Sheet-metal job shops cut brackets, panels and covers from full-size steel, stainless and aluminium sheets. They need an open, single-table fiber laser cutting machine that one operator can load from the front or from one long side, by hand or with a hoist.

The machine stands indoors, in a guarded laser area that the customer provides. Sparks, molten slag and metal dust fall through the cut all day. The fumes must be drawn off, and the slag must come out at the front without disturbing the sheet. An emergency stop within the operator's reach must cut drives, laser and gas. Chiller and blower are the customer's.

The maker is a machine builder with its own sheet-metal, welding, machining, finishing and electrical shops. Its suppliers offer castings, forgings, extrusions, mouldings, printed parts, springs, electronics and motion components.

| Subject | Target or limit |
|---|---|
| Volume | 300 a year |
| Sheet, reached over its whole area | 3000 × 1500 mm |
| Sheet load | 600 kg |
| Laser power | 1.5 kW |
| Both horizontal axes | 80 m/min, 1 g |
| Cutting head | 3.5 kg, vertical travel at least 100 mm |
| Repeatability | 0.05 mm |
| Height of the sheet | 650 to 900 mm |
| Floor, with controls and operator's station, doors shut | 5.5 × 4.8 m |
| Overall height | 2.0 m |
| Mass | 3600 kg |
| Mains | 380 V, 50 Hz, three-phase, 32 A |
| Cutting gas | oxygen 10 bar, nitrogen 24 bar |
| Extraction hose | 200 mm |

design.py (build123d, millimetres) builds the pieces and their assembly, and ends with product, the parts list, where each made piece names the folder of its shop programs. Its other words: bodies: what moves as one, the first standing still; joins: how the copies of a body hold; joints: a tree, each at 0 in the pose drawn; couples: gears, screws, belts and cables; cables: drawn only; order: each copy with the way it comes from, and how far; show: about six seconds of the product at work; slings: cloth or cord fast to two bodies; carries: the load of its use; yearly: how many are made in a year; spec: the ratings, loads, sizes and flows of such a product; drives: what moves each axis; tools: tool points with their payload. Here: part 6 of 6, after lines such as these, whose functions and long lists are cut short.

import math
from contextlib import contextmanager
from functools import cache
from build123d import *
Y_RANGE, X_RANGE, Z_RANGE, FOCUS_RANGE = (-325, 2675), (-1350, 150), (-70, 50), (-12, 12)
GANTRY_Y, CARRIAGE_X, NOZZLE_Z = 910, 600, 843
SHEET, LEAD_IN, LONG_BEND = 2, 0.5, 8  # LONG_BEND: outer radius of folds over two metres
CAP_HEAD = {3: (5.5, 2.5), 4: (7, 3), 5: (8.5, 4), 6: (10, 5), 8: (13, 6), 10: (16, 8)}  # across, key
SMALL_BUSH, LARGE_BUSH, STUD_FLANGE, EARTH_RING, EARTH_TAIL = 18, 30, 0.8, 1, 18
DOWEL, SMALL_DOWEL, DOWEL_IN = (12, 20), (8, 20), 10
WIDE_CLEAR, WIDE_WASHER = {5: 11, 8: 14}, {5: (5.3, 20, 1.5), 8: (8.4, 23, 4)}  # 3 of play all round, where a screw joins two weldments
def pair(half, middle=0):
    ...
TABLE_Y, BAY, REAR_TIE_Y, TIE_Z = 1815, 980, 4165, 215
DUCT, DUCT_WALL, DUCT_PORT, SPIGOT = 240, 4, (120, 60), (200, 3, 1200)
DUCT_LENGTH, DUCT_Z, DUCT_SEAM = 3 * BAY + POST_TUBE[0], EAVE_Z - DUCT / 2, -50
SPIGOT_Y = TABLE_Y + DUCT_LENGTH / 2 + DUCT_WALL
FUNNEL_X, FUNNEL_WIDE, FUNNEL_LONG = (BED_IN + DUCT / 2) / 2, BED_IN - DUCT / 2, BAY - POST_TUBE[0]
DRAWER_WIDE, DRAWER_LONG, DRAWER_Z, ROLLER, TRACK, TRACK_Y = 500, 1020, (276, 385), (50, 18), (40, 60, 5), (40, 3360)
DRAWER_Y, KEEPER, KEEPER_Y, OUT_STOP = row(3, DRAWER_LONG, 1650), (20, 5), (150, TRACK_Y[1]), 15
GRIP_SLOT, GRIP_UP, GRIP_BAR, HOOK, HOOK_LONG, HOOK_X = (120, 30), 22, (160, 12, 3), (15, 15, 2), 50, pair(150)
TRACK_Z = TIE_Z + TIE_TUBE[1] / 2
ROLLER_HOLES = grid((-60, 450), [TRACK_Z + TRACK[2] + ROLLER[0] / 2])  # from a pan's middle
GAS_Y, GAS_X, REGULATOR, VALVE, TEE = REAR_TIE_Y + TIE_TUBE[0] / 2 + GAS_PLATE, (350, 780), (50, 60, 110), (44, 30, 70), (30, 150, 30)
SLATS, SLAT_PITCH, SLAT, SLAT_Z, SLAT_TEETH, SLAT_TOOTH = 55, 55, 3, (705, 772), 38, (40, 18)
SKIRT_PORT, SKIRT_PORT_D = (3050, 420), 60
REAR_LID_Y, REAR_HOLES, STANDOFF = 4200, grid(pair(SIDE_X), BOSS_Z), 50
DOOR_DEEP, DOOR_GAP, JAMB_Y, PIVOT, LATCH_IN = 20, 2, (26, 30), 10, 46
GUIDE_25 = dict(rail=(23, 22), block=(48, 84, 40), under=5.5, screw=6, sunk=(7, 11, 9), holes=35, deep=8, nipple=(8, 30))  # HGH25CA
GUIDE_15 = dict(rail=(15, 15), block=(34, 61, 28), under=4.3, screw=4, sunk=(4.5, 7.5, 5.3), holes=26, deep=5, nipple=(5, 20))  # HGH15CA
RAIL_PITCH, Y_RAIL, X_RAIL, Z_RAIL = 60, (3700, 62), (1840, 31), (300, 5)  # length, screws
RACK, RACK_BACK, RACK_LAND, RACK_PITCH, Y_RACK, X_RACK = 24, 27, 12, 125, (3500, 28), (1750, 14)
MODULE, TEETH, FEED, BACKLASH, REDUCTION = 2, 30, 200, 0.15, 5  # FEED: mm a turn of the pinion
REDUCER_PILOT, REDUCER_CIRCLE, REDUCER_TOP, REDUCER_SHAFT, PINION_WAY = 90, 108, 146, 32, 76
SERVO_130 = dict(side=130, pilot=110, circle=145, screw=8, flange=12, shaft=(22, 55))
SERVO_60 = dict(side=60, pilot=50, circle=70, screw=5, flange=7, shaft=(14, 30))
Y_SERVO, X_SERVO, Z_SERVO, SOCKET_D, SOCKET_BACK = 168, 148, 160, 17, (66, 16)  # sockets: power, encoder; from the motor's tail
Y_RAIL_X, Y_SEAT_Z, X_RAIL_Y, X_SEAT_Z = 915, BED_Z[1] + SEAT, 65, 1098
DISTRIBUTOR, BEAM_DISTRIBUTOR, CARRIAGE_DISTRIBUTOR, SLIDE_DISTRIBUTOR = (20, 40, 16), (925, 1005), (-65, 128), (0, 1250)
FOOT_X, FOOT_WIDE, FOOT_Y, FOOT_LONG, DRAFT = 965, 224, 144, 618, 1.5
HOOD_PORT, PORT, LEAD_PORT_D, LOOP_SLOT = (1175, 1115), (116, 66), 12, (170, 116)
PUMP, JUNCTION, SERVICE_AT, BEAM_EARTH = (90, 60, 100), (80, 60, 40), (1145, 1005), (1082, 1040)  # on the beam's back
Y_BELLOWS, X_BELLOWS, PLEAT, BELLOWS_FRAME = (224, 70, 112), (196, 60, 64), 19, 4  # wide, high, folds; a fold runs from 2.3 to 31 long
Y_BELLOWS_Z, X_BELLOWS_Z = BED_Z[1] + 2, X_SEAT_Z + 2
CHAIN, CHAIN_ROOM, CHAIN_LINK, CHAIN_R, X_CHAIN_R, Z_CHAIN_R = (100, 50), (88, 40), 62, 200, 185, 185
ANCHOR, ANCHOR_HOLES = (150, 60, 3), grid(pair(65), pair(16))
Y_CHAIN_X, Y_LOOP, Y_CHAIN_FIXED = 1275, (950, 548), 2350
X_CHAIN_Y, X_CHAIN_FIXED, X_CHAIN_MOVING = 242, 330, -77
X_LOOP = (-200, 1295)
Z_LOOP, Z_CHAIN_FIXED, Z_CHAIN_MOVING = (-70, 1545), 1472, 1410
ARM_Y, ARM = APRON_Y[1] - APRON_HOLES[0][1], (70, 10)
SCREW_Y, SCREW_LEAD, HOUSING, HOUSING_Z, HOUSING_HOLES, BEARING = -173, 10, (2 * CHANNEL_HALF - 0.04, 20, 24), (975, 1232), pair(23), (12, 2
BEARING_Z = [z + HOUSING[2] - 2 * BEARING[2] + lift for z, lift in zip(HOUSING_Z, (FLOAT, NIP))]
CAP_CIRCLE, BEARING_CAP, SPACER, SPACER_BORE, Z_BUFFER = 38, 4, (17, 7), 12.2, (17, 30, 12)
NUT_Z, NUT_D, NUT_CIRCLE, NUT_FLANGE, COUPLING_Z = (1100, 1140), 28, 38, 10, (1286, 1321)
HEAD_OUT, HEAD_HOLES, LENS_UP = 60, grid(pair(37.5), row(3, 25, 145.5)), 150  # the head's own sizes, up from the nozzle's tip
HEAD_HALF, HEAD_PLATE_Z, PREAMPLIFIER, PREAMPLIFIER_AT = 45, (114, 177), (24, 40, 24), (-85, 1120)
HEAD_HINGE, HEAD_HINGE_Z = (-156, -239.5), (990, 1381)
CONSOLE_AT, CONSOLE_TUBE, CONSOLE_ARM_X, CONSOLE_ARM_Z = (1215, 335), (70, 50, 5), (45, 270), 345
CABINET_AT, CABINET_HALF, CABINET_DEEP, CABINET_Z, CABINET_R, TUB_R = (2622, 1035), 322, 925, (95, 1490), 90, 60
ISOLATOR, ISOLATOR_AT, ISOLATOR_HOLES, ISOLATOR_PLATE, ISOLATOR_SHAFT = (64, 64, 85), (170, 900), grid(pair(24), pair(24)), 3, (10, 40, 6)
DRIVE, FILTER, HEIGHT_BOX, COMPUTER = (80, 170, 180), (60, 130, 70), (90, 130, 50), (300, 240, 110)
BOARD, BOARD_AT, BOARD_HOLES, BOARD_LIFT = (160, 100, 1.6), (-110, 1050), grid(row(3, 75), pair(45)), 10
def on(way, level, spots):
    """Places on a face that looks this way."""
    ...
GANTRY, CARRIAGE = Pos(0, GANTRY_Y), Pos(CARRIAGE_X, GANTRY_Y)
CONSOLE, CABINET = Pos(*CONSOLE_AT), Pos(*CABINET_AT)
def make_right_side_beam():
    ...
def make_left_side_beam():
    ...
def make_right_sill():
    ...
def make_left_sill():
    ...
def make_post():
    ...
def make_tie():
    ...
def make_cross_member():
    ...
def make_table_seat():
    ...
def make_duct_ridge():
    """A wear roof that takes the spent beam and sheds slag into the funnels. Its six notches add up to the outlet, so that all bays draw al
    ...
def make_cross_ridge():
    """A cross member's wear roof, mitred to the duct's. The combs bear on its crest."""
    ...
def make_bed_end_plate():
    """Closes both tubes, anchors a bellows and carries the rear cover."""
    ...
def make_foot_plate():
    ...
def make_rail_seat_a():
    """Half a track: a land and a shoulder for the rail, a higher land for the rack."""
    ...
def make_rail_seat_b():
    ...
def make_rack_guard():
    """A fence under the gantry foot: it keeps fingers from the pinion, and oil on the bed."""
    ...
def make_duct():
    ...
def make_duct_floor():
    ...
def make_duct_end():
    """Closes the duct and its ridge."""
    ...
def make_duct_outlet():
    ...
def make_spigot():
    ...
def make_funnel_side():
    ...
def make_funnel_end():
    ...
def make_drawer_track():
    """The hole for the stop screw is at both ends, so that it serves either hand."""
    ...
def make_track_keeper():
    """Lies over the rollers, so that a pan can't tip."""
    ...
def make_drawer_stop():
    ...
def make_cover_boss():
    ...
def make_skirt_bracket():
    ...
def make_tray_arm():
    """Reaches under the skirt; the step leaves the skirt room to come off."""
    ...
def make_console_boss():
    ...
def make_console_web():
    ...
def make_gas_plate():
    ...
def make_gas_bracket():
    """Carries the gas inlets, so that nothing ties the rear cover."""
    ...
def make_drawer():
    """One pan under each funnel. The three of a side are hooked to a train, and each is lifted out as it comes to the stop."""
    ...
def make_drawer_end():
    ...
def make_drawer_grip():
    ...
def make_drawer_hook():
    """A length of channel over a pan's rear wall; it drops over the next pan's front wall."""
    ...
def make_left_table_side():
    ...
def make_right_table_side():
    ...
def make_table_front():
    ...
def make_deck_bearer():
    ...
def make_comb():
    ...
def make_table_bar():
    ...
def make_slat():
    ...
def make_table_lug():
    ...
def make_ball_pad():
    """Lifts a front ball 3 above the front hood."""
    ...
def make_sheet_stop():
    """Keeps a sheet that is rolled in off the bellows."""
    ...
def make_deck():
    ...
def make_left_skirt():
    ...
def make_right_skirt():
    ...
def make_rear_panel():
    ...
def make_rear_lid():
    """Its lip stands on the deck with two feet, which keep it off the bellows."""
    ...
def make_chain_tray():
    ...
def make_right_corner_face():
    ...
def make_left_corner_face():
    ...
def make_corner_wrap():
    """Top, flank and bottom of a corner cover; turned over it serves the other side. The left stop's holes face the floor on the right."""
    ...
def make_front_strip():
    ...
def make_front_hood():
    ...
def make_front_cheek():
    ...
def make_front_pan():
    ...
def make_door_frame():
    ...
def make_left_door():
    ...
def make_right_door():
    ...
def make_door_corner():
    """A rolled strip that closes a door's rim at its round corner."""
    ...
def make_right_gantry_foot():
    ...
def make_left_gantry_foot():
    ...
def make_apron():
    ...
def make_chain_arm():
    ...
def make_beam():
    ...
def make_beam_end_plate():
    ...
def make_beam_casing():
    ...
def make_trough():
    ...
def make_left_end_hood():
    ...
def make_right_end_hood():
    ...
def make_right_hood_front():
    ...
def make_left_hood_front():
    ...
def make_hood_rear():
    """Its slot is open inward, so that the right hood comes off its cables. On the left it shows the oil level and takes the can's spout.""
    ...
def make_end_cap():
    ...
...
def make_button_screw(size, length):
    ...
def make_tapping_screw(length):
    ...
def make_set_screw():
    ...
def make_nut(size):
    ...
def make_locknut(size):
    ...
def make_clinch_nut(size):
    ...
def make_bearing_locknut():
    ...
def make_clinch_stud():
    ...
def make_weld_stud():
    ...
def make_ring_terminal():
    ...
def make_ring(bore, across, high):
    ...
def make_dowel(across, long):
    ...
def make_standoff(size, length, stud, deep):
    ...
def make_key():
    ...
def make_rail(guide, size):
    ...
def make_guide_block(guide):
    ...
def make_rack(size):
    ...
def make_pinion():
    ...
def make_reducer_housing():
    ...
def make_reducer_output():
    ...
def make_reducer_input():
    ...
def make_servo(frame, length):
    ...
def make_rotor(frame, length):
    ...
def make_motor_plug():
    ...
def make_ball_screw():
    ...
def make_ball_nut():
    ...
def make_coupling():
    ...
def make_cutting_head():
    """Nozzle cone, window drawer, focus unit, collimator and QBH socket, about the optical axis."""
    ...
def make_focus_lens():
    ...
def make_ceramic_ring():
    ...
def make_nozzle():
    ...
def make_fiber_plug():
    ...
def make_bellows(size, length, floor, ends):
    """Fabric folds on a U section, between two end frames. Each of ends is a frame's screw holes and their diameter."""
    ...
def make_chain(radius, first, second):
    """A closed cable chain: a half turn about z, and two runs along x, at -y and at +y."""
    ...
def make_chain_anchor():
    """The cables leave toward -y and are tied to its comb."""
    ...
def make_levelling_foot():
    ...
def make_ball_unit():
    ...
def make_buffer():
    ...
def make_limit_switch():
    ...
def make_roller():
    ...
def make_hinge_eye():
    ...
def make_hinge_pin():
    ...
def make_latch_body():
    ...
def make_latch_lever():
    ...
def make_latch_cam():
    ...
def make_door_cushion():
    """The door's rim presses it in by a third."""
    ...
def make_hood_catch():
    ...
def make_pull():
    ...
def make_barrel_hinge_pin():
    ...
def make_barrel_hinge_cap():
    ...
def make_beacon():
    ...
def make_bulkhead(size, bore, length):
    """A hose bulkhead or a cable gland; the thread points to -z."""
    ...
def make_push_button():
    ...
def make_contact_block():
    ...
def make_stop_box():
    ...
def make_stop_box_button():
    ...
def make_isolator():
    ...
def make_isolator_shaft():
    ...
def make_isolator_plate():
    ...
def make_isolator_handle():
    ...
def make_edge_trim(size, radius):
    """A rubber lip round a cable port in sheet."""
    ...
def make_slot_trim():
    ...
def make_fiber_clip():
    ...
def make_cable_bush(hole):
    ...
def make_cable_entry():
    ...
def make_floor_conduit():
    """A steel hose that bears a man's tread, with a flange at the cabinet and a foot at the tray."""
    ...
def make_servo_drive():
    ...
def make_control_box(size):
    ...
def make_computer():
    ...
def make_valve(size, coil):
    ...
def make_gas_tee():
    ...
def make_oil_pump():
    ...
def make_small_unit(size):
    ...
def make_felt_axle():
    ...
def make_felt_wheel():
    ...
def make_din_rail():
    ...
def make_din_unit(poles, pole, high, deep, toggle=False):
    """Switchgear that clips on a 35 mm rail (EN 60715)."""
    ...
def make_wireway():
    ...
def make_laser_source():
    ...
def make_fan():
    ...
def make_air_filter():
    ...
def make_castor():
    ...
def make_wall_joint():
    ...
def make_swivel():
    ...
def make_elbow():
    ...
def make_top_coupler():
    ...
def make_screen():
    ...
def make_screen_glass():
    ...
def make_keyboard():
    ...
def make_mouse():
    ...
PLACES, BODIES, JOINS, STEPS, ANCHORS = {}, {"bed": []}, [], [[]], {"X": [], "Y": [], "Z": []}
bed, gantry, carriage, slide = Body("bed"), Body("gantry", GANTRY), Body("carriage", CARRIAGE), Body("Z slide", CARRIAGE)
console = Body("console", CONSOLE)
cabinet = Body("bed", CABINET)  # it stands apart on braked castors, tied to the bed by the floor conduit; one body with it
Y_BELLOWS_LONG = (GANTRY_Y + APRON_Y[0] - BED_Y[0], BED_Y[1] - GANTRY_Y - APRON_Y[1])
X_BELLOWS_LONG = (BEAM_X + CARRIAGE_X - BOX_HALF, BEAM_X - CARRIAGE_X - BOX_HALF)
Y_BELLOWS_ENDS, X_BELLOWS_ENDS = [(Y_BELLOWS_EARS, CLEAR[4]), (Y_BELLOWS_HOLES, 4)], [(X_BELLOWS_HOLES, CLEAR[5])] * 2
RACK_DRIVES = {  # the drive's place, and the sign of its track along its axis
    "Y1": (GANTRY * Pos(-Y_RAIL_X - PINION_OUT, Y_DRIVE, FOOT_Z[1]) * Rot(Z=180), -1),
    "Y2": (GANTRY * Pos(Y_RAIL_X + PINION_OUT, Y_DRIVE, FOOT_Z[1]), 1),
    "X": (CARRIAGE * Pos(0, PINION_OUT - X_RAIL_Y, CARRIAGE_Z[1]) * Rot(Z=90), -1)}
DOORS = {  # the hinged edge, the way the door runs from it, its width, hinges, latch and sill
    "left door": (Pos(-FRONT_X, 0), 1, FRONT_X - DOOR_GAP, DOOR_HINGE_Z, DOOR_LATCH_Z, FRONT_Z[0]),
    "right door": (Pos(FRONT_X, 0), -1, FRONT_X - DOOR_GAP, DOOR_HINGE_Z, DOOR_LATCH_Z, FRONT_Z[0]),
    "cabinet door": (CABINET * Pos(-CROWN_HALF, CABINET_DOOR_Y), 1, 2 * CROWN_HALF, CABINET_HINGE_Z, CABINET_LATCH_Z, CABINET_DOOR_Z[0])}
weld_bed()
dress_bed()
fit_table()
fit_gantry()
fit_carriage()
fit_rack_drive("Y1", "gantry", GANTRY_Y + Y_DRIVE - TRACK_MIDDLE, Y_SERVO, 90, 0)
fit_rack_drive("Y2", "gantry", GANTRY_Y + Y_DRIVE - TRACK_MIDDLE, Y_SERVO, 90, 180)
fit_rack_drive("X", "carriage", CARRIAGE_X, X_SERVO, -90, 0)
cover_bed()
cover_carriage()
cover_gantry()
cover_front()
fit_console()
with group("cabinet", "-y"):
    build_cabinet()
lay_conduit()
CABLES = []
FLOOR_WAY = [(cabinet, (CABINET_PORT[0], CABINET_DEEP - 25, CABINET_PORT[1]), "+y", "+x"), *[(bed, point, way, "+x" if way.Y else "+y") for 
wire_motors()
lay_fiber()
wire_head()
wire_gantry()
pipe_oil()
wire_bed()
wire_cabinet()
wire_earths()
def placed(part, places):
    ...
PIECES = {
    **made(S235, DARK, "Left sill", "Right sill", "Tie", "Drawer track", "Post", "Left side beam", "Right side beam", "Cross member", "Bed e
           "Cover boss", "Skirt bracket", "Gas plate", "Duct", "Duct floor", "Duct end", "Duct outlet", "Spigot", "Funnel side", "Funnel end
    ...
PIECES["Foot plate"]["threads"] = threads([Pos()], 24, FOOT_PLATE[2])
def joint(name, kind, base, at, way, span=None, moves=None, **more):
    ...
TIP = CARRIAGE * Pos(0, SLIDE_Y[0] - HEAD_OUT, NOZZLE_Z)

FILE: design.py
JOINTS = [
    joint("Y", "slide", "bed", GANTRY * Pos(0, FOOT_Y, Y_SEAT_Z), "+y", Y_RANGE, "gantry", flexes="Y chain-1"),
    joint("X", "slide", "gantry", CARRIAGE * Pos(0, 0, X_SEAT_Z), "+x", X_RANGE, "carriage", flexes="X chain-1"),
    joint("Z", "slide", "carriage", CARRIAGE * Pos(0, SCREW_Y, NUT_Z[1]), "+z", Z_RANGE, "Z slide", flexes="Z chain-1"),
    joint("focus", "slide", "Z slide", TIP * Pos(0, 0, LENS_UP), "+z", FOCUS_RANGE, "focus lens"),
    joint("Z screw", "hinge", "carriage", CARRIAGE * Pos(0, SCREW_Y, BEARING_Z[1]), "+z"),
    joint("head hood", "hinge", "carriage", CARRIAGE * Pos(*HEAD_HINGE, HEAD_HINGE_Z[1]), "-z", (0, 184), lifts_off=True),  # two magnetic catches keep it shut
    joint("isolator", "hinge", "bed", CABINET * on("+y", CABINET_DEEP, [ISOLATOR_AT])[0], "+y", (0, 90), holds_by=["Isolator-1", "Isolator shaft-1"]),
    joint("console", "hinge", "bed", CONSOLE * Pos(0, 0, CONSOLE_ARM_Z), "-z", (0, 60), holds_by=["Wall joint-1", "Swivel-1"])]
COUPLES = [{"follows": "Z screw", "drive": "Z", "ratio": -360 / SCREW_LEAD, "between": ["Ball screw-1", "Ball nut-1"], "unit": True}]
for number, (drive, (drive_at, sign)) in enumerate(RACK_DRIVES.items(), 1):
    on_axis, carrier, copy = (("Y", "gantry", number), ("X", "carriage", 1))[drive == "X"]
    JOINTS += [joint(f"{drive} pinion", "hinge", carrier, drive_at, "+z"), joint(f"{drive} rotor", "hinge", carrier, drive_at * Pos(0, 0, REDUCER_TOP), "+z")]
    COUPLES += [{"follows": f"{drive} pinion", "drive": on_axis, "ratio": sign * 360 / FEED, "between": [f"{on_axis} pinion-{copy}", f"{on_axis} rack-{copy}"], "unit": True},
                {"follows": f"{drive} rotor", "drive": f"{drive} pinion", "ratio": REDUCTION, "between": [f"Reducer input-{number}", f"Reducer output-{number}"], "unit": True}]
for door_name, (door_edge, door_runs, door_wide, door_hinges, door_latch, _) in DOORS.items():
    JOINTS += [joint(door_name, "hinge", "bed", door_edge * Pos(door_runs * PIVOT, PIVOT, door_hinges[0]), "-z" if door_runs > 0 else "+z", (0, 110), after={f"{door_name} latch": 90}),
               joint(f"{door_name} latch", "hinge", door_name, door_edge * Pos(door_runs * (door_wide - LATCH_IN), 0, door_latch), "+y" if door_runs > 0 else "-y", (0, 90))]
STOP_REACH = CAP_HEAD[10][0] / 2 + math.sqrt(9 * (ROLLER[0] - 9))  # a roller meets the stop screw's head 9 above the track
DRAWER_TRAVEL = round(DRAWER_Y[0] + ROLLER_HOLES[0][0] - TRACK_Y[0] - OUT_STOP - STOP_REACH, 1)
HOOK_PLAY = HOOK[0] - 2 * HOOK[2] - 2 * SHEET
for train, train_x in zip(("left", "right"), pair(FUNNEL_X)):
    opened = {f"{train} door latch": 90, f"{train} door": 95}
    JOINTS += [joint(f"{train} pan 1", "slide", "bed", Pos(train_x, DRAWER_Y[0], TRACK_Z), "-y", (0, DRAWER_TRAVEL), lifts_off=True, after=opened)]
    JOINTS += [joint(f"{train} pan {k + 1}", "slide", f"{train} pan {k}", Pos(train_x, DRAWER_Y[k], TRACK_Z), "+y", (0, HOOK_PLAY), lifts_off=True,
                     after={**opened, f"{train} pan 1": DRAWER_TRAVEL / 2}) for k in (1, 2)]

if __name__ == "__main__":
    assembly = Compound(children=[
        *placed(make_left_sill(), PLACES["Left sill"]),  # Left sill
        *placed(make_right_sill(), PLACES["Right sill"]),  # Right sill
        *placed(make_tie(), PLACES["Tie"]),  # Tie
        *placed(make_drawer_track(), PLACES["Drawer track"]),  # Drawer track
        *placed(make_post(), PLACES["Post"]),  # Post
        *placed(make_left_side_beam(), PLACES["Left side beam"]),  # Left side beam
        *placed(make_right_side_beam(), PLACES["Right side beam"]),  # Right side beam
        *placed(make_cross_member(), PLACES["Cross member"]),  # Cross member
        *placed(make_bed_end_plate(), PLACES["Bed end plate"]),  # Bed end plate
        *placed(make_foot_plate(), PLACES["Foot plate"]),  # Foot plate
        *placed(make_cover_boss(), PLACES["Cover boss"]),  # Cover boss
        *placed(make_skirt_bracket(), PLACES["Skirt bracket"]),  # Skirt bracket
        *placed(make_gas_plate(), PLACES["Gas plate"]),  # Gas plate
        *placed(make_duct(), PLACES["Duct"]),  # Duct
        *placed(make_duct_floor(), PLACES["Duct floor"]),  # Duct floor
        *placed(make_duct_end(), PLACES["Duct end"]),  # Duct end
        *placed(make_duct_outlet(), PLACES["Duct outlet"]),  # Duct outlet
        *placed(make_spigot(), PLACES["Spigot"]),  # Spigot
        *placed(make_funnel_side(), PLACES["Funnel side"]),  # Funnel side
        *placed(make_funnel_end(), PLACES["Funnel end"]),  # Funnel end
        *placed(make_tray_arm(), PLACES["Tray arm"]),  # Tray arm
        *placed(make_console_web(), PLACES["Console web"]),  # Console web
        *placed(make_console_boss(), PLACES["Console boss"]),  # Console boss
        *placed(make_rack_guard(), PLACES["Rack guard"]),  # Rack guard
        *placed(make_drawer_stop(), PLACES["Drawer stop"]),  # Drawer stop
        *placed(make_rail_seat_a(), PLACES["Rail seat A"]),  # Rail seat A
        *placed(make_rail_seat_b(), PLACES["Rail seat B"]),  # Rail seat B
        *placed(make_left_table_side(), PLACES["Left table side"]),  # Left table side
        *placed(make_right_table_side(), PLACES["Right table side"]),  # Right table side
        *placed(make_table_front(), PLACES["Table front"]),  # Table front
        *placed(make_deck_bearer(), PLACES["Deck bearer"]),  # Deck bearer
        *placed(make_table_lug(), PLACES["Table lug"]),  # Table lug
        *placed(make_comb(), PLACES["Comb"]),  # Comb
        *placed(make_table_bar(), PLACES["Table bar"]),  # Table bar
        *placed(make_shelf(), PLACES["Shelf"]),  # Shelf
        *placed(make_screen_stand(), PLACES["Screen stand"]),  # Screen stand
        *placed(make_striker(), PLACES["Striker"]),  # Striker
        *placed(make_buffer_stand(), PLACES["Buffer stand"]),  # Buffer stand
        *placed(make_push_bar(), PLACES["Push bar"]),  # Push bar
        *placed(make_pinion_washer(), PLACES["Pinion washer"]),  # Pinion washer
        *placed(make_screw_spacer(), PLACES["Screw spacer"]),  # Screw spacer
        *placed(make_bearing_cap(), PLACES["Bearing cap"]),  # Bearing cap
        *placed(make_z_flag(), PLACES["Z flag"]),  # Z flag
        *placed(make_sheet_stop(), PLACES["Sheet stop"]),  # Sheet stop
        *placed(make_catch_plate(), PLACES["Catch plate"]),  # Catch plate
        *placed(make_door_frame(), PLACES["Door frame"]),  # Door frame
        *placed(make_console_arm(), PLACES["Console arm"]),  # Console arm
        *placed(make_console_post(), PLACES["Console post"]),  # Console post
        *placed(make_left_skirt(), PLACES["Left skirt"]),  # Left skirt
        *placed(make_right_skirt(), PLACES["Right skirt"]),  # Right skirt
        *placed(make_chain_tray(), PLACES["Chain tray"]),  # Chain tray
        *placed(make_rear_panel(), PLACES["Rear panel"]),  # Rear panel
        *placed(make_rear_lid(), PLACES["Rear lid"]),  # Rear lid
        *placed(make_front_pan(), PLACES["Front pan"]),  # Front pan
        *placed(make_front_cheek(), PLACES["Front cheek"]),  # Front cheek
        *placed(make_front_hood(), PLACES["Front hood"]),  # Front hood
        *placed(make_left_door(), PLACES["Left door"]),  # Left door
        *placed(make_right_door(), PLACES["Right door"]),  # Right door
        *placed(make_door_corner(), PLACES["Door corner"]),  # Door corner
        *placed(make_cabinet_tub(), PLACES["Cabinet tub"]),  # Cabinet tub
        *placed(make_cabinet_shell(), PLACES["Cabinet shell"]),  # Cabinet shell
        *placed(make_cabinet_shoulder(), PLACES["Cabinet shoulder"]),  # Cabinet shoulder
        *placed(make_panel_keeper(), PLACES["Panel keeper"]),  # Panel keeper
        *placed(make_left_cabinet_side(), PLACES["Left cabinet side"]),  # Left cabinet side
        *placed(make_right_cabinet_side(), PLACES["Right cabinet side"]),  # Right cabinet side
        *placed(make_cabinet_runner(), PLACES["Cabinet runner"]),  # Cabinet runner
        *placed(make_cabinet_rail(), PLACES["Cabinet rail"]),  # Cabinet rail
        *placed(make_deck(), PLACES["Deck"]),  # Deck
        *placed(make_left_corner_face(), PLACES["Left corner face"]),  # Left corner face
        *placed(make_right_corner_face(), PLACES["Right corner face"]),  # Right corner face
        *placed(make_corner_wrap(), PLACES["Corner wrap"]),  # Corner wrap
        *placed(make_crown(), PLACES["Crown"]),  # Crown
        *placed(make_crown_cheek(), PLACES["Crown cheek"]),  # Crown cheek
        *placed(make_cabinet_door(), PLACES["Cabinet door"]),  # Cabinet door
        *placed(make_crown_tie(), PLACES["Crown tie"]),  # Crown tie
        *placed(make_drawer(), PLACES["Drawer"]),  # Drawer
        *placed(make_drawer_end(), PLACES["Drawer end"]),  # Drawer end
        *placed(make_fascia(), PLACES["Fascia"]),  # Fascia
        *placed(make_crown_lid(), PLACES["Crown lid"]),  # Crown lid
        *placed(make_mounting_plate(), PLACES["Mounting plate"]),  # Mounting plate
        *placed(make_apron(), PLACES["Apron"]),  # Apron
        *placed(make_left_gantry_foot(), PLACES["Left gantry foot"]),  # Left gantry foot
        *placed(make_right_gantry_foot(), PLACES["Right gantry foot"]),  # Right gantry foot
        *placed(make_beam(), PLACES["Beam"]),  # Beam
        *placed(make_beam_end_plate(), PLACES["Beam end plate"]),  # Beam end plate
        *placed(make_chain_arm(), PLACES["Chain arm"]),  # Chain arm
        *placed(make_motor_plate(), PLACES["Motor plate"]),  # Motor plate
        *placed(make_carriage_plate(), PLACES["Carriage plate"]),  # Carriage plate
        *placed(make_gusset(), PLACES["Gusset"]),  # Gusset
        *placed(make_saddle(), PLACES["Saddle"]),  # Saddle
        *placed(make_bearing_housing(), PLACES["Bearing housing"]),  # Bearing housing
        *placed(make_nut_housing(), PLACES["Nut housing"]),  # Nut housing
        *placed(make_z_motor_plate(), PLACES["Z motor plate"]),  # Z motor plate
        *placed(make_z_slide(), PLACES["Z slide"]),  # Z slide
        *placed(make_chain_mast(), PLACES["Chain mast"]),  # Chain mast
        *placed(make_beam_casing(), PLACES["Beam casing"]),  # Beam casing
        *placed(make_trough(), PLACES["Trough"]),  # Trough
        *placed(make_left_end_hood(), PLACES["Left end hood"]),  # Left end hood
        *placed(make_right_end_hood(), PLACES["Right end hood"]),  # Right end hood
        *placed(make_left_hood_front(), PLACES["Left hood front"]),  # Left hood front
        *placed(make_right_hood_front(), PLACES["Right hood front"]),  # Right hood front
        *placed(make_hood_rear(), PLACES["Hood rear"]),  # Hood rear
        *placed(make_box_lid(), PLACES["Box lid"]),  # Box lid
        *placed(make_cap_cleat(), PLACES["Cap cleat"]),  # Cap cleat
        *placed(make_left_box_side(), PLACES["Left box side"]),  # Left box side
        *placed(make_right_box_side(), PLACES["Right box side"]),  # Right box side
        *placed(make_box_roof(), PLACES["Box roof"]),  # Box roof
        *placed(make_box_web(), PLACES["Box web"]),  # Box web
        *placed(make_chain_hanger(), PLACES["Chain hanger"]),  # Chain hanger
        *placed(make_head_hood(), PLACES["Head hood"]),  # Head hood
        *placed(make_head_hood_back(), PLACES["Head hood back"]),  # Head hood back
        *placed(make_head_hood_face(), PLACES["Head hood face"]),  # Head hood face
        *placed(make_end_cap(), PLACES["End cap"]),  # End cap
        *placed(make_cap_front(), PLACES["Cap front"]),  # Cap front
        *placed(make_cap_rear(), PLACES["Cap rear"]),  # Cap rear
        *placed(make_window_bezel(), PLACES["Window bezel"]),  # Window bezel
        *placed(make_front_strip(), PLACES["Front strip"]),  # Front strip
        *placed(make_cap_strip(), PLACES["Cap strip"]),  # Cap strip
        *placed(make_window(), PLACES["Window"]),  # Window
        *placed(make_face_panel(), PLACES["Face panel"]),  # Face panel
        *placed(make_side_pad(), PLACES["Side pad"]),  # Side pad
        *placed(make_terminal_board(), PLACES["Terminal board"]),  # Terminal board
        *placed(make_door_corner(), PLACES["Cabinet door corner"]),  # Cabinet door corner
        *placed(make_track_keeper(), PLACES["Track keeper"]),  # Track keeper

        *placed(make_duct_ridge(), PLACES["Duct ridge"]),  # Duct ridge
        *placed(make_cross_ridge(), PLACES["Cross ridge"]),  # Cross ridge
        *placed(make_table_seat(), PLACES["Table seat"]),  # Table seat
        *placed(make_gas_bracket(), PLACES["Gas bracket"]),  # Gas bracket
        *placed(make_ball_pad(), PLACES["Ball pad"]),  # Ball pad
        *placed(make_plate_tab(), PLACES["Plate tab"]),  # Plate tab
        *placed(make_drawer_grip(), PLACES["Drawer grip"]),  # Drawer grip
        *placed(make_drawer_hook(), PLACES["Drawer hook"]),  # Drawer hook
        *placed(make_slat(), PLACES["Slat"]),  # Slat
        *placed(make_rail(GUIDE_25, Y_RAIL), PLACES["Y rail"]),  # Y rail
        *placed(make_guide_block(GUIDE_25), PLACES["Y block"]),  # Y block
        *placed(make_rail(GUIDE_25, X_RAIL), PLACES["X rail"]),  # X rail
        *placed(make_guide_block(GUIDE_25), PLACES["X block"]),  # X block
        *placed(make_rail(GUIDE_15, Z_RAIL), PLACES["Z rail"]),  # Z rail
        *placed(make_guide_block(GUIDE_15), PLACES["Z block"]),  # Z block
        *placed(make_rack(Y_RACK), PLACES["Y rack"]),  # Y rack
        *placed(make_pinion(), PLACES["Y pinion"]),  # Y pinion
        *placed(make_rack(X_RACK), PLACES["X rack"]),  # X rack
        *placed(make_pinion(), PLACES["X pinion"]),  # X pinion
        *placed(make_reducer_housing(), PLACES["Reducer housing"]),  # Reducer housing
        *placed(make_reducer_output(), PLACES["Reducer output"]),  # Reducer output
        *placed(make_reducer_input(), PLACES["Reducer input"]),  # Reducer input
        *placed(make_servo(SERVO_130, Y_SERVO), PLACES["Y servo"]),  # Y servo
        *placed(make_rotor(SERVO_130, Y_SERVO), PLACES["Y rotor"]),  # Y rotor
        *placed(make_servo(SERVO_130, X_SERVO), PLACES["X servo"]),  # X servo
        *placed(make_rotor(SERVO_130, X_SERVO), PLACES["X rotor"]),  # X rotor
        *placed(make_servo(SERVO_60, Z_SERVO), PLACES["Z servo"]),  # Z servo
        *placed(make_rotor(SERVO_60, Z_SERVO), PLACES["Z rotor"]),  # Z rotor
        *placed(make_motor_plug(), PLACES["Motor plug"]),  # Motor plug
        *placed(make_ball_screw(), PLACES["Ball screw"]),  # Ball screw
        *placed(make_ball_nut(), PLACES["Ball nut"]),  # Ball nut
        *placed(make_ring(BEARING[0], 17.1, BEARING[2]), PLACES["Thrust bearing inner"]),  # Thrust bearing inner
        *placed(make_ring(17.3, *BEARING[1:]), PLACES["Thrust bearing outer"]),  # Thrust bearing outer
        *placed(make_ring(BEARING[0], 17.1, BEARING[2]), PLACES["Foot bearing inner"]),  # Foot bearing inner
        *placed(make_ring(17.3, *BEARING[1:]), PLACES["Foot bearing outer"]),  # Foot bearing outer
        *placed(make_coupling(), PLACES["Coupling"]),  # Coupling
        *placed(make_cutting_head(), PLACES["Cutting head"]),  # Cutting head
        *placed(make_focus_lens(), PLACES["Focus lens"]),  # Focus lens
        *placed(make_ceramic_ring(), PLACES["Ceramic ring"]),  # Ceramic ring
        *placed(make_nozzle(), PLACES["Nozzle"]),  # Nozzle
        *placed(make_fiber_plug(), PLACES["Fiber plug"]),  # Fiber plug
        *placed(make_bellows(Y_BELLOWS, Y_BELLOWS_LONG[0], Y_BELLOWS_Z, Y_BELLOWS_ENDS), PLACES["Front Y bellows"]),  # Front Y bellows
        *placed(make_bellows(Y_BELLOWS, Y_BELLOWS_LONG[1], Y_BELLOWS_Z, Y_BELLOWS_ENDS[::-1]), PLACES["Rear Y bellows"]),  # Rear Y bellows
        *placed(make_bellows(X_BELLOWS, X_BELLOWS_LONG[0], X_BELLOWS_Z, X_BELLOWS_ENDS), PLACES["Left X bellows"]),  # Left X bellows
        *placed(make_bellows(X_BELLOWS, X_BELLOWS_LONG[1], X_BELLOWS_Z, X_BELLOWS_ENDS), PLACES["Right X bellows"]),  # Right X bellows
        *placed(make_chain(CHAIN_R, *[y + ANCHOR[1] / 2 - Y_LOOP[0] for y in (Y_CHAIN_FIXED, GANTRY_Y + ARM_Y)]), PLACES["Y chain"]),  # Y chain
        *placed(make_chain(X_CHAIN_R, *[x + ANCHOR[1] / 2 - X_LOOP[0] for x in (X_CHAIN_FIXED, CARRIAGE_X + X_CHAIN_MOVING)]), PLACES["X chain"]),  # X chain
        *placed(make_chain(Z_CHAIN_R, *[Z_LOOP[1] + ANCHOR[1] / 2 - z for z in (Z_CHAIN_MOVING, Z_CHAIN_FIXED)]), PLACES["Z chain"]),  # Z chain
        *placed(make_chain_anchor(), PLACES["Chain anchor"]),  # Chain anchor
        *placed(make_buffer(), PLACES["Buffer"]),  # Buffer
        *placed(make_limit_switch(), PLACES["Limit switch"]),  # Limit switch
        *placed(make_levelling_foot(), PLACES["Levelling foot"]),  # Levelling foot
        *placed(make_ball_unit(), PLACES["Ball unit"]),  # Ball unit
        *placed(make_roller(), PLACES["Roller"]),  # Roller
        *placed(make_hinge_eye(), PLACES["Hinge eye"]),  # Hinge eye
        *placed(make_hinge_pin(), PLACES["Hinge pin"]),  # Hinge pin
        *placed(make_latch_body(), PLACES["Latch body"]),  # Latch body
        *placed(make_latch_lever(), PLACES["Latch lever"]),  # Latch lever
        *placed(make_pull(), PLACES["Pull"]),  # Pull
        *placed(make_barrel_hinge_pin(), PLACES["Hood hinge pin"]),  # Hood hinge pin
        *placed(make_barrel_hinge_cap(), PLACES["Hood hinge cap"]),  # Hood hinge cap
        *placed(make_beacon(), PLACES["Beacon"]),  # Beacon
        *placed(make_oil_pump(), PLACES["Oil pump"]),  # Oil pump
        *placed(make_control_box(JUNCTION), PLACES["Junction box"]),  # Junction box
        *placed(make_valve(REGULATOR, 44), PLACES["Gas regulator"]),  # Gas regulator
        *placed(make_valve(VALVE, 28), PLACES["Gas valve"]),  # Gas valve
        *placed(make_gas_tee(), PLACES["Gas tee"]),  # Gas tee
        *placed(make_bulkhead(16, 8, 20), PLACES["Bulkhead"]),  # Bulkhead
        *placed(make_nut(16), PLACES["Bulkhead nut"]),  # Bulkhead nut
        *placed(make_bulkhead(32, 18, 12), PLACES["Mains gland"]),  # Mains gland
        *placed(make_nut(32), PLACES["Gland nut"]),  # Gland nut
        *placed(make_push_button(), PLACES["Start button"]),  # Start button
        *placed(make_push_button(), PLACES["Stop button"]),  # Stop button
        *placed(make_nut(22), PLACES["Button nut"]),  # Button nut
        *placed(make_slot_trim(), PLACES["Port trim"]),  # Port trim
        *placed(make_edge_trim(None, SKIRT_PORT_D / 2), PLACES["Skirt grommet"]),  # Skirt grommet
        *placed(make_edge_trim(None, LEAD_PORT_D / 2), PLACES["Lead grommet"]),  # Lead grommet
        *placed(make_wall_joint(), PLACES["Wall joint"]),  # Wall joint
        *placed(make_swivel(), PLACES["Swivel"]),  # Swivel
        *placed(make_elbow(), PLACES["Elbow"]),  # Elbow
        *placed(make_top_coupler(), PLACES["Top coupler"]),  # Top coupler
        *placed(make_screen(), PLACES["Screen"]),  # Screen
        *placed(make_screen_glass(), PLACES["Screen glass"]),  # Screen glass
        *placed(make_keyboard(), PLACES["Keyboard"]),  # Keyboard
        *placed(make_mouse(), PLACES["Mouse"]),  # Mouse
        *placed(make_castor(), PLACES["Castor"]),  # Castor
        *placed(make_laser_source(), PLACES["Laser source"]),  # Laser source
        *placed(make_servo_drive(), PLACES["Servo drive"]),  # Servo drive
        *placed(make_control_box(FILTER), PLACES["Mains filter"]),  # Mains filter
        *placed(make_control_box(HEIGHT_BOX), PLACES["Height controller"]),  # Height controller
        *placed(make_computer(), PLACES["Computer"]),  # Computer
        *placed(make_din_rail(), PLACES["DIN rail"]),  # DIN rail
        *placed(make_din_unit(3, 18, 82, 75, toggle=True), PLACES["Main breaker"]),  # Main breaker
        *placed(make_din_unit(3, 18, 82, 75, toggle=True), PLACES["Branch breaker"]),  # Branch breaker
        *placed(make_din_unit(1, 18, 82, 75, toggle=True), PLACES["Control breaker"]),  # Control breaker
        *placed(make_din_unit(3, 15, 78, 92), PLACES["Contactor"]),  # Contactor
        *placed(make_din_unit(3, 15, 100, 115), PLACES["Safety relay"]),  # Safety relay
        *placed(make_din_unit(4, 16, 124, 120), PLACES["Power supply"]),  # Power supply
        *placed(make_din_unit(24, 10, 70, 52), PLACES["Terminal strip"]),  # Terminal strip
        *placed(make_wireway(), PLACES["Wireway"]),  # Wireway
        *placed(make_fan(), PLACES["Fan"]),  # Fan
        *placed(make_standoff(6, STANDOFF, 15, 14), PLACES["Standoff"]),  # Standoff
        *placed(make_standoff(3, BOARD_LIFT, 6, 7), PLACES["Board spacer"]),  # Board spacer
        *placed(make_bearing_locknut(), PLACES["Bearing locknut"]),  # Bearing locknut
        *placed(make_ring(*Z_BUFFER), PLACES["Z buffer"]),  # Z buffer
        *placed(make_hood_catch(), PLACES["Hood catch"]),  # Hood catch
        *placed(make_latch_cam(), PLACES["Latch cam"]),  # Latch cam
        *placed(make_door_cushion(), PLACES["Door cushion"]),  # Door cushion
        *placed(make_weld_stud(), PLACES["Weld stud"]),  # Weld stud
        *placed(make_ring_terminal(), PLACES["Ring terminal"]),  # Ring terminal
        *placed(make_cable_bush(SMALL_BUSH), PLACES["Small bush"]),  # Small bush
        *placed(make_cable_bush(LARGE_BUSH), PLACES["Large bush"]),  # Large bush
        *placed(make_cable_entry(), PLACES["Cable entry"]),  # Cable entry
        *placed(make_air_filter(), PLACES["Air filter"]),  # Air filter
        *placed(make_floor_conduit(), PLACES["Floor conduit"]),  # Floor conduit
        *placed(make_fiber_clip(), PLACES["Fiber clip"]),  # Fiber clip
        *placed(make_felt_axle(), PLACES["Felt axle"]),  # Felt axle
        *placed(make_felt_wheel(), PLACES["Felt wheel"]),  # Felt wheel
        *placed(make_contact_block(), PLACES["Contact block"]),  # Contact block
        *placed(make_stop_box(), PLACES["Stop box"]),  # Stop box
        *placed(make_stop_box_button(), PLACES["Stop box button"]),  # Stop box button
        *placed(make_isolator(), PLACES["Isolator"]),  # Isolator
        *placed(make_isolator_shaft(), PLACES["Isolator shaft"]),  # Isolator shaft
        *placed(make_isolator_plate(), PLACES["Isolator plate"]),  # Isolator plate
        *placed(make_isolator_handle(), PLACES["Isolator handle"]),  # Isolator handle
        *placed(make_small_unit(DISTRIBUTOR), PLACES["Oil distributor"]),  # Oil distributor
        *placed(make_small_unit(PREAMPLIFIER), PLACES["Preamplifier"]),  # Preamplifier
        *placed(make_din_unit(3, 15, 90, 75), PLACES["Focus driver"]),  # Focus driver
        *placed(make_ring(*WIDE_WASHER[5]), PLACES["Wide washer M5"]),  # Wide washer M5
        *placed(make_ring(*WIDE_WASHER[8]), PLACES["Wide washer M8"]),  # Wide washer M8
        *placed(make_key(), PLACES["Key"]),  # Key
        *placed(make_dowel(*DOWEL), PLACES["Dowel"]),  # Dowel
        *placed(make_dowel(*SMALL_DOWEL), PLACES["Small dowel"]),  # Small dowel
        *placed(make_clinch_stud(), PLACES["Clinch stud"]),  # Clinch stud
        *placed(make_clinch_nut(4), PLACES["Clinch nut M4"]),  # Clinch nut M4
        *placed(make_clinch_nut(5), PLACES["Clinch nut M5"]),  # Clinch nut M5
        *placed(make_nut(24), PLACES["Thin nut M24"]),  # Thin nut M24
        *placed(make_nut(6), PLACES["Thin nut M6"]),  # Thin nut M6
        *placed(make_locknut(10), PLACES["Locknut M10"]),  # Locknut M10
        *placed(make_locknut(6), PLACES["Locknut M6"]),  # Locknut M6
        *placed(make_locknut(5), PLACES["Locknut M5"]),  # Locknut M5
        *placed(make_ring(8.4, 16, 1.6), PLACES["Washer M8"]),  # Washer M8
        *placed(make_set_screw(), PLACES["Set screw M6x25"]),  # Set screw M6x25
        *placed(make_tapping_screw(13), PLACES["Tapping screw 4.2x13"]),  # Tapping screw 4.2x13
        *placed(make_tapping_screw(19), PLACES["Tapping screw 4.2x19"]),  # Tapping screw 4.2x19
        *placed(make_button_screw(4, 6), PLACES["Button screw M4x6"]),  # Button screw M4x6
        *placed(make_button_screw(4, 8), PLACES["Button screw M4x8"]),  # Button screw M4x8
        *placed(make_button_screw(4, 10), PLACES["Button screw M4x10"]),  # Button screw M4x10
        *placed(make_button_screw(5, 8), PLACES["Button screw M5x8"]),  # Button screw M5x8
        *placed(make_button_screw(5, 10), PLACES["Button screw M5x10"]),  # Button screw M5x10
        *placed(make_button_screw(5, 12), PLACES["Button screw M5x12"]),  # Button screw M5x12
        *placed(make_button_screw(5, 25), PLACES["Button screw M5x25"]),  # Button screw M5x25
        *placed(make_button_screw(6, 12), PLACES["Button screw M6x12"]),  # Button screw M6x12
        *placed(make_button_screw(6, 16), PLACES["Button screw M6x16"]),  # Button screw M6x16
        *placed(make_button_screw(8, 30), PLACES["Button screw M8x30"]),  # Button screw M8x30
        *placed(make_cap_screw(3, 6), PLACES["Cap screw M3x6"]),  # Cap screw M3x6
        *placed(make_cap_screw(3, 16), PLACES["Cap screw M3x16"]),  # Cap screw M3x16
        *placed(make_cap_screw(4, 12), PLACES["Cap screw M4x12"]),  # Cap screw M4x12
        *placed(make_cap_screw(4, 20), PLACES["Cap screw M4x20"]),  # Cap screw M4x20
        *placed(make_cap_screw(5, 16), PLACES["Cap screw M5x16"]),  # Cap screw M5x16
        *placed(make_cap_screw(5, 20), PLACES["Cap screw M5x20"]),  # Cap screw M5x20
        *placed(make_cap_screw(5, 50), PLACES["Cap screw M5x50"]),  # Cap screw M5x50
        *placed(make_cap_screw(6, 20), PLACES["Cap screw M6x20"]),  # Cap screw M6x20
        *placed(make_cap_screw(6, 25), PLACES["Cap screw M6x25"]),  # Cap screw M6x25
        *placed(make_cap_screw(6, 30), PLACES["Cap screw M6x30"]),  # Cap screw M6x30
        *placed(make_cap_screw(6, 40), PLACES["Cap screw M6x40"]),  # Cap screw M6x40
        *placed(make_cap_screw(8, 20), PLACES["Cap screw M8x20"]),  # Cap screw M8x20
        *placed(make_cap_screw(8, 25), PLACES["Cap screw M8x25"]),  # Cap screw M8x25
        *placed(make_cap_screw(8, 35), PLACES["Cap screw M8x35"]),  # Cap screw M8x35
        *placed(make_cap_screw(8, 40), PLACES["Cap screw M8x40"]),  # Cap screw M8x40
        *placed(make_cap_screw(10, 25), PLACES["Cap screw M10x25"]),  # Cap screw M10x25
    ])

product = {
    "name": "Fiber laser cutting machine 3015",
    "yearly": 300,
    "pieces": PIECES,
    "bodies": BODIES,
    "joins": JOINS,
    "joints": JOINTS,
    "couples": COUPLES,
    # Y and X: motor torque x 5 / 31.83 mm x 0.93. Z: 1.3 Nm x 2 pi / 10 mm x 0.88. The peaks are three times that.
    "drives": [{"joint": "Y", "by": ["Y servo-1", "Y rotor-1"], "rated": 2100, "peak": 6300, "speed": 1333},  # two such servos in step give half each
               {"joint": "X", "by": ["X servo-1", "X rotor-1"], "rated": 700, "peak": 2100, "speed": 1333},
               {"joint": "Z", "by": ["Z servo-1", "Z rotor-1"], "rated": 720, "peak": 2160, "speed": 500, "brake": True},
               {"joint": "focus", "by": ["Cutting head-1", "Focus lens-1"], "rated": 20, "peak": 40, "speed": 100}],
    "tools": [{"on": "Nozzle-1", "at": tuple(TIP.position), "payload_kg": 3.5}],
    "slings": [[f"{end} Y bellows-{k}", "bed", "gantry"] for end in ("Front", "Rear") for k in (1, 2)] + [[f"{hand} X bellows-1", "gantry", "carriage"] for hand in ("Left", "Right")],
    # Rails. 380 V three-phase with neutral and earth, 32 A, in cores of 6 mm2: mains gland, isolator (40 A, padlocked from outside), terminal strip,
    #   main breaker (32 A), mains filter (40 A), then four breakers. The cabinet's door locks by key.
    #   Three poles, 16 A: two contactors in series, then the drives at 230 V, Y1 and Y2 on a phase each (10 A), X and Z on the third. Three poles, 16 A: laser source, 9 A.
    #   Each drive returns to the filter by a neutral core of its own, and the source has its earth core from the terminal strip, all 2.5 mm2.
    # 6 A: power supply, 1.3 A. 6 A: computer, 0.7 A. Chiller and blower have their own supply.
    #   24 V, 10 A, from the power supply: safety relay, height controller, both fans and, through the safety relay, the terminal board (fuse 3.15 A) and the focus driver (2 A).
    # Motors. X, Z, Y1, Y2 hang on servo drives 1 to 4 (8.3 A, 25 A peak, each limited to its motor), by the power and the encoder cable of their name in LANES.
    #   The focus motor, its encoder and its limit switches hang on the focus driver, by "focus".
    #   The motion card commands X, Y and the focus driver; the height controller commands Z.
    #   The Z brake (0.3 A) has an output of the terminal board and a pair in "Z power".
    # Sensors. The three Y switches reach the terminal board through the skirt's grommet; Y1 and Y2 each home on their front one, which squares the gantry.
    #   Those of X and Z reach it through the junction box and "signals", which also feeds beacon and oil pump.
    #   The preamplifier on the slide reads the nozzle's capacitance by a short coaxial lead, and sends it to the height controller by "height";
    #   it returns through sheet, bare slats, the combs' masked slots and the earth wires of table and slide.
    # Gas. Both valves (0.33 A) and regulators (0.2 A) hang on the terminal board, through the skirt's grommet.
    # Stop. The stop buttons on cabinet, console and left front corner lie in series in both channels of the safety relay. That drops both contactors, the source's interlock,
    #   the focus driver and the terminal board, so the gas valves shut and the Z brake closes. The green button resets it.
    "cables": CABLES,
    "order": STEPS[0],
    "carries": [{"on": [f"Slat-{k + 1}" for k in range(SLATS)], "newtons": 5900}],
    "show": [{"move": {"X": X_RANGE[0], "Y": 300}, "seconds": 1.6}, {"move": {"Z": -66, "focus": -6}, "seconds": 0.4}, {"light": True, "seconds": 0.2},
             {"move": {"Y": 1100}, "seconds": 0.8, "steady": True}, {"move": {"X": -900}, "seconds": 0.5, "steady": True}, {"move": {"X": -650, "Y": 850}, "seconds": 0.4, "steady": True},
             {"move": {"Y": 300}, "seconds": 0.6, "steady": True}, {"move": {"X": X_RANGE[0]}, "seconds": 0.7, "steady": True},
             {"move": {"Z": 0, "focus": 0}, "seconds": 0.4}, {"move": {"X": 0, "Y": 0}, "seconds": 1.6}],
    "spec": {"grams": 3000000, "volts": 380, "watts": 13500, "mates": [["Screen stand-1", "VESA 75"]],
             "flows": [{"of": "air", "bar": 0.02, "in": (0, TABLE_Y, DUCT_Z), "out": (0, SPIGOT_Y + SPIGOT[2] - 10, DUCT_Z), "bore": 180}]},
}
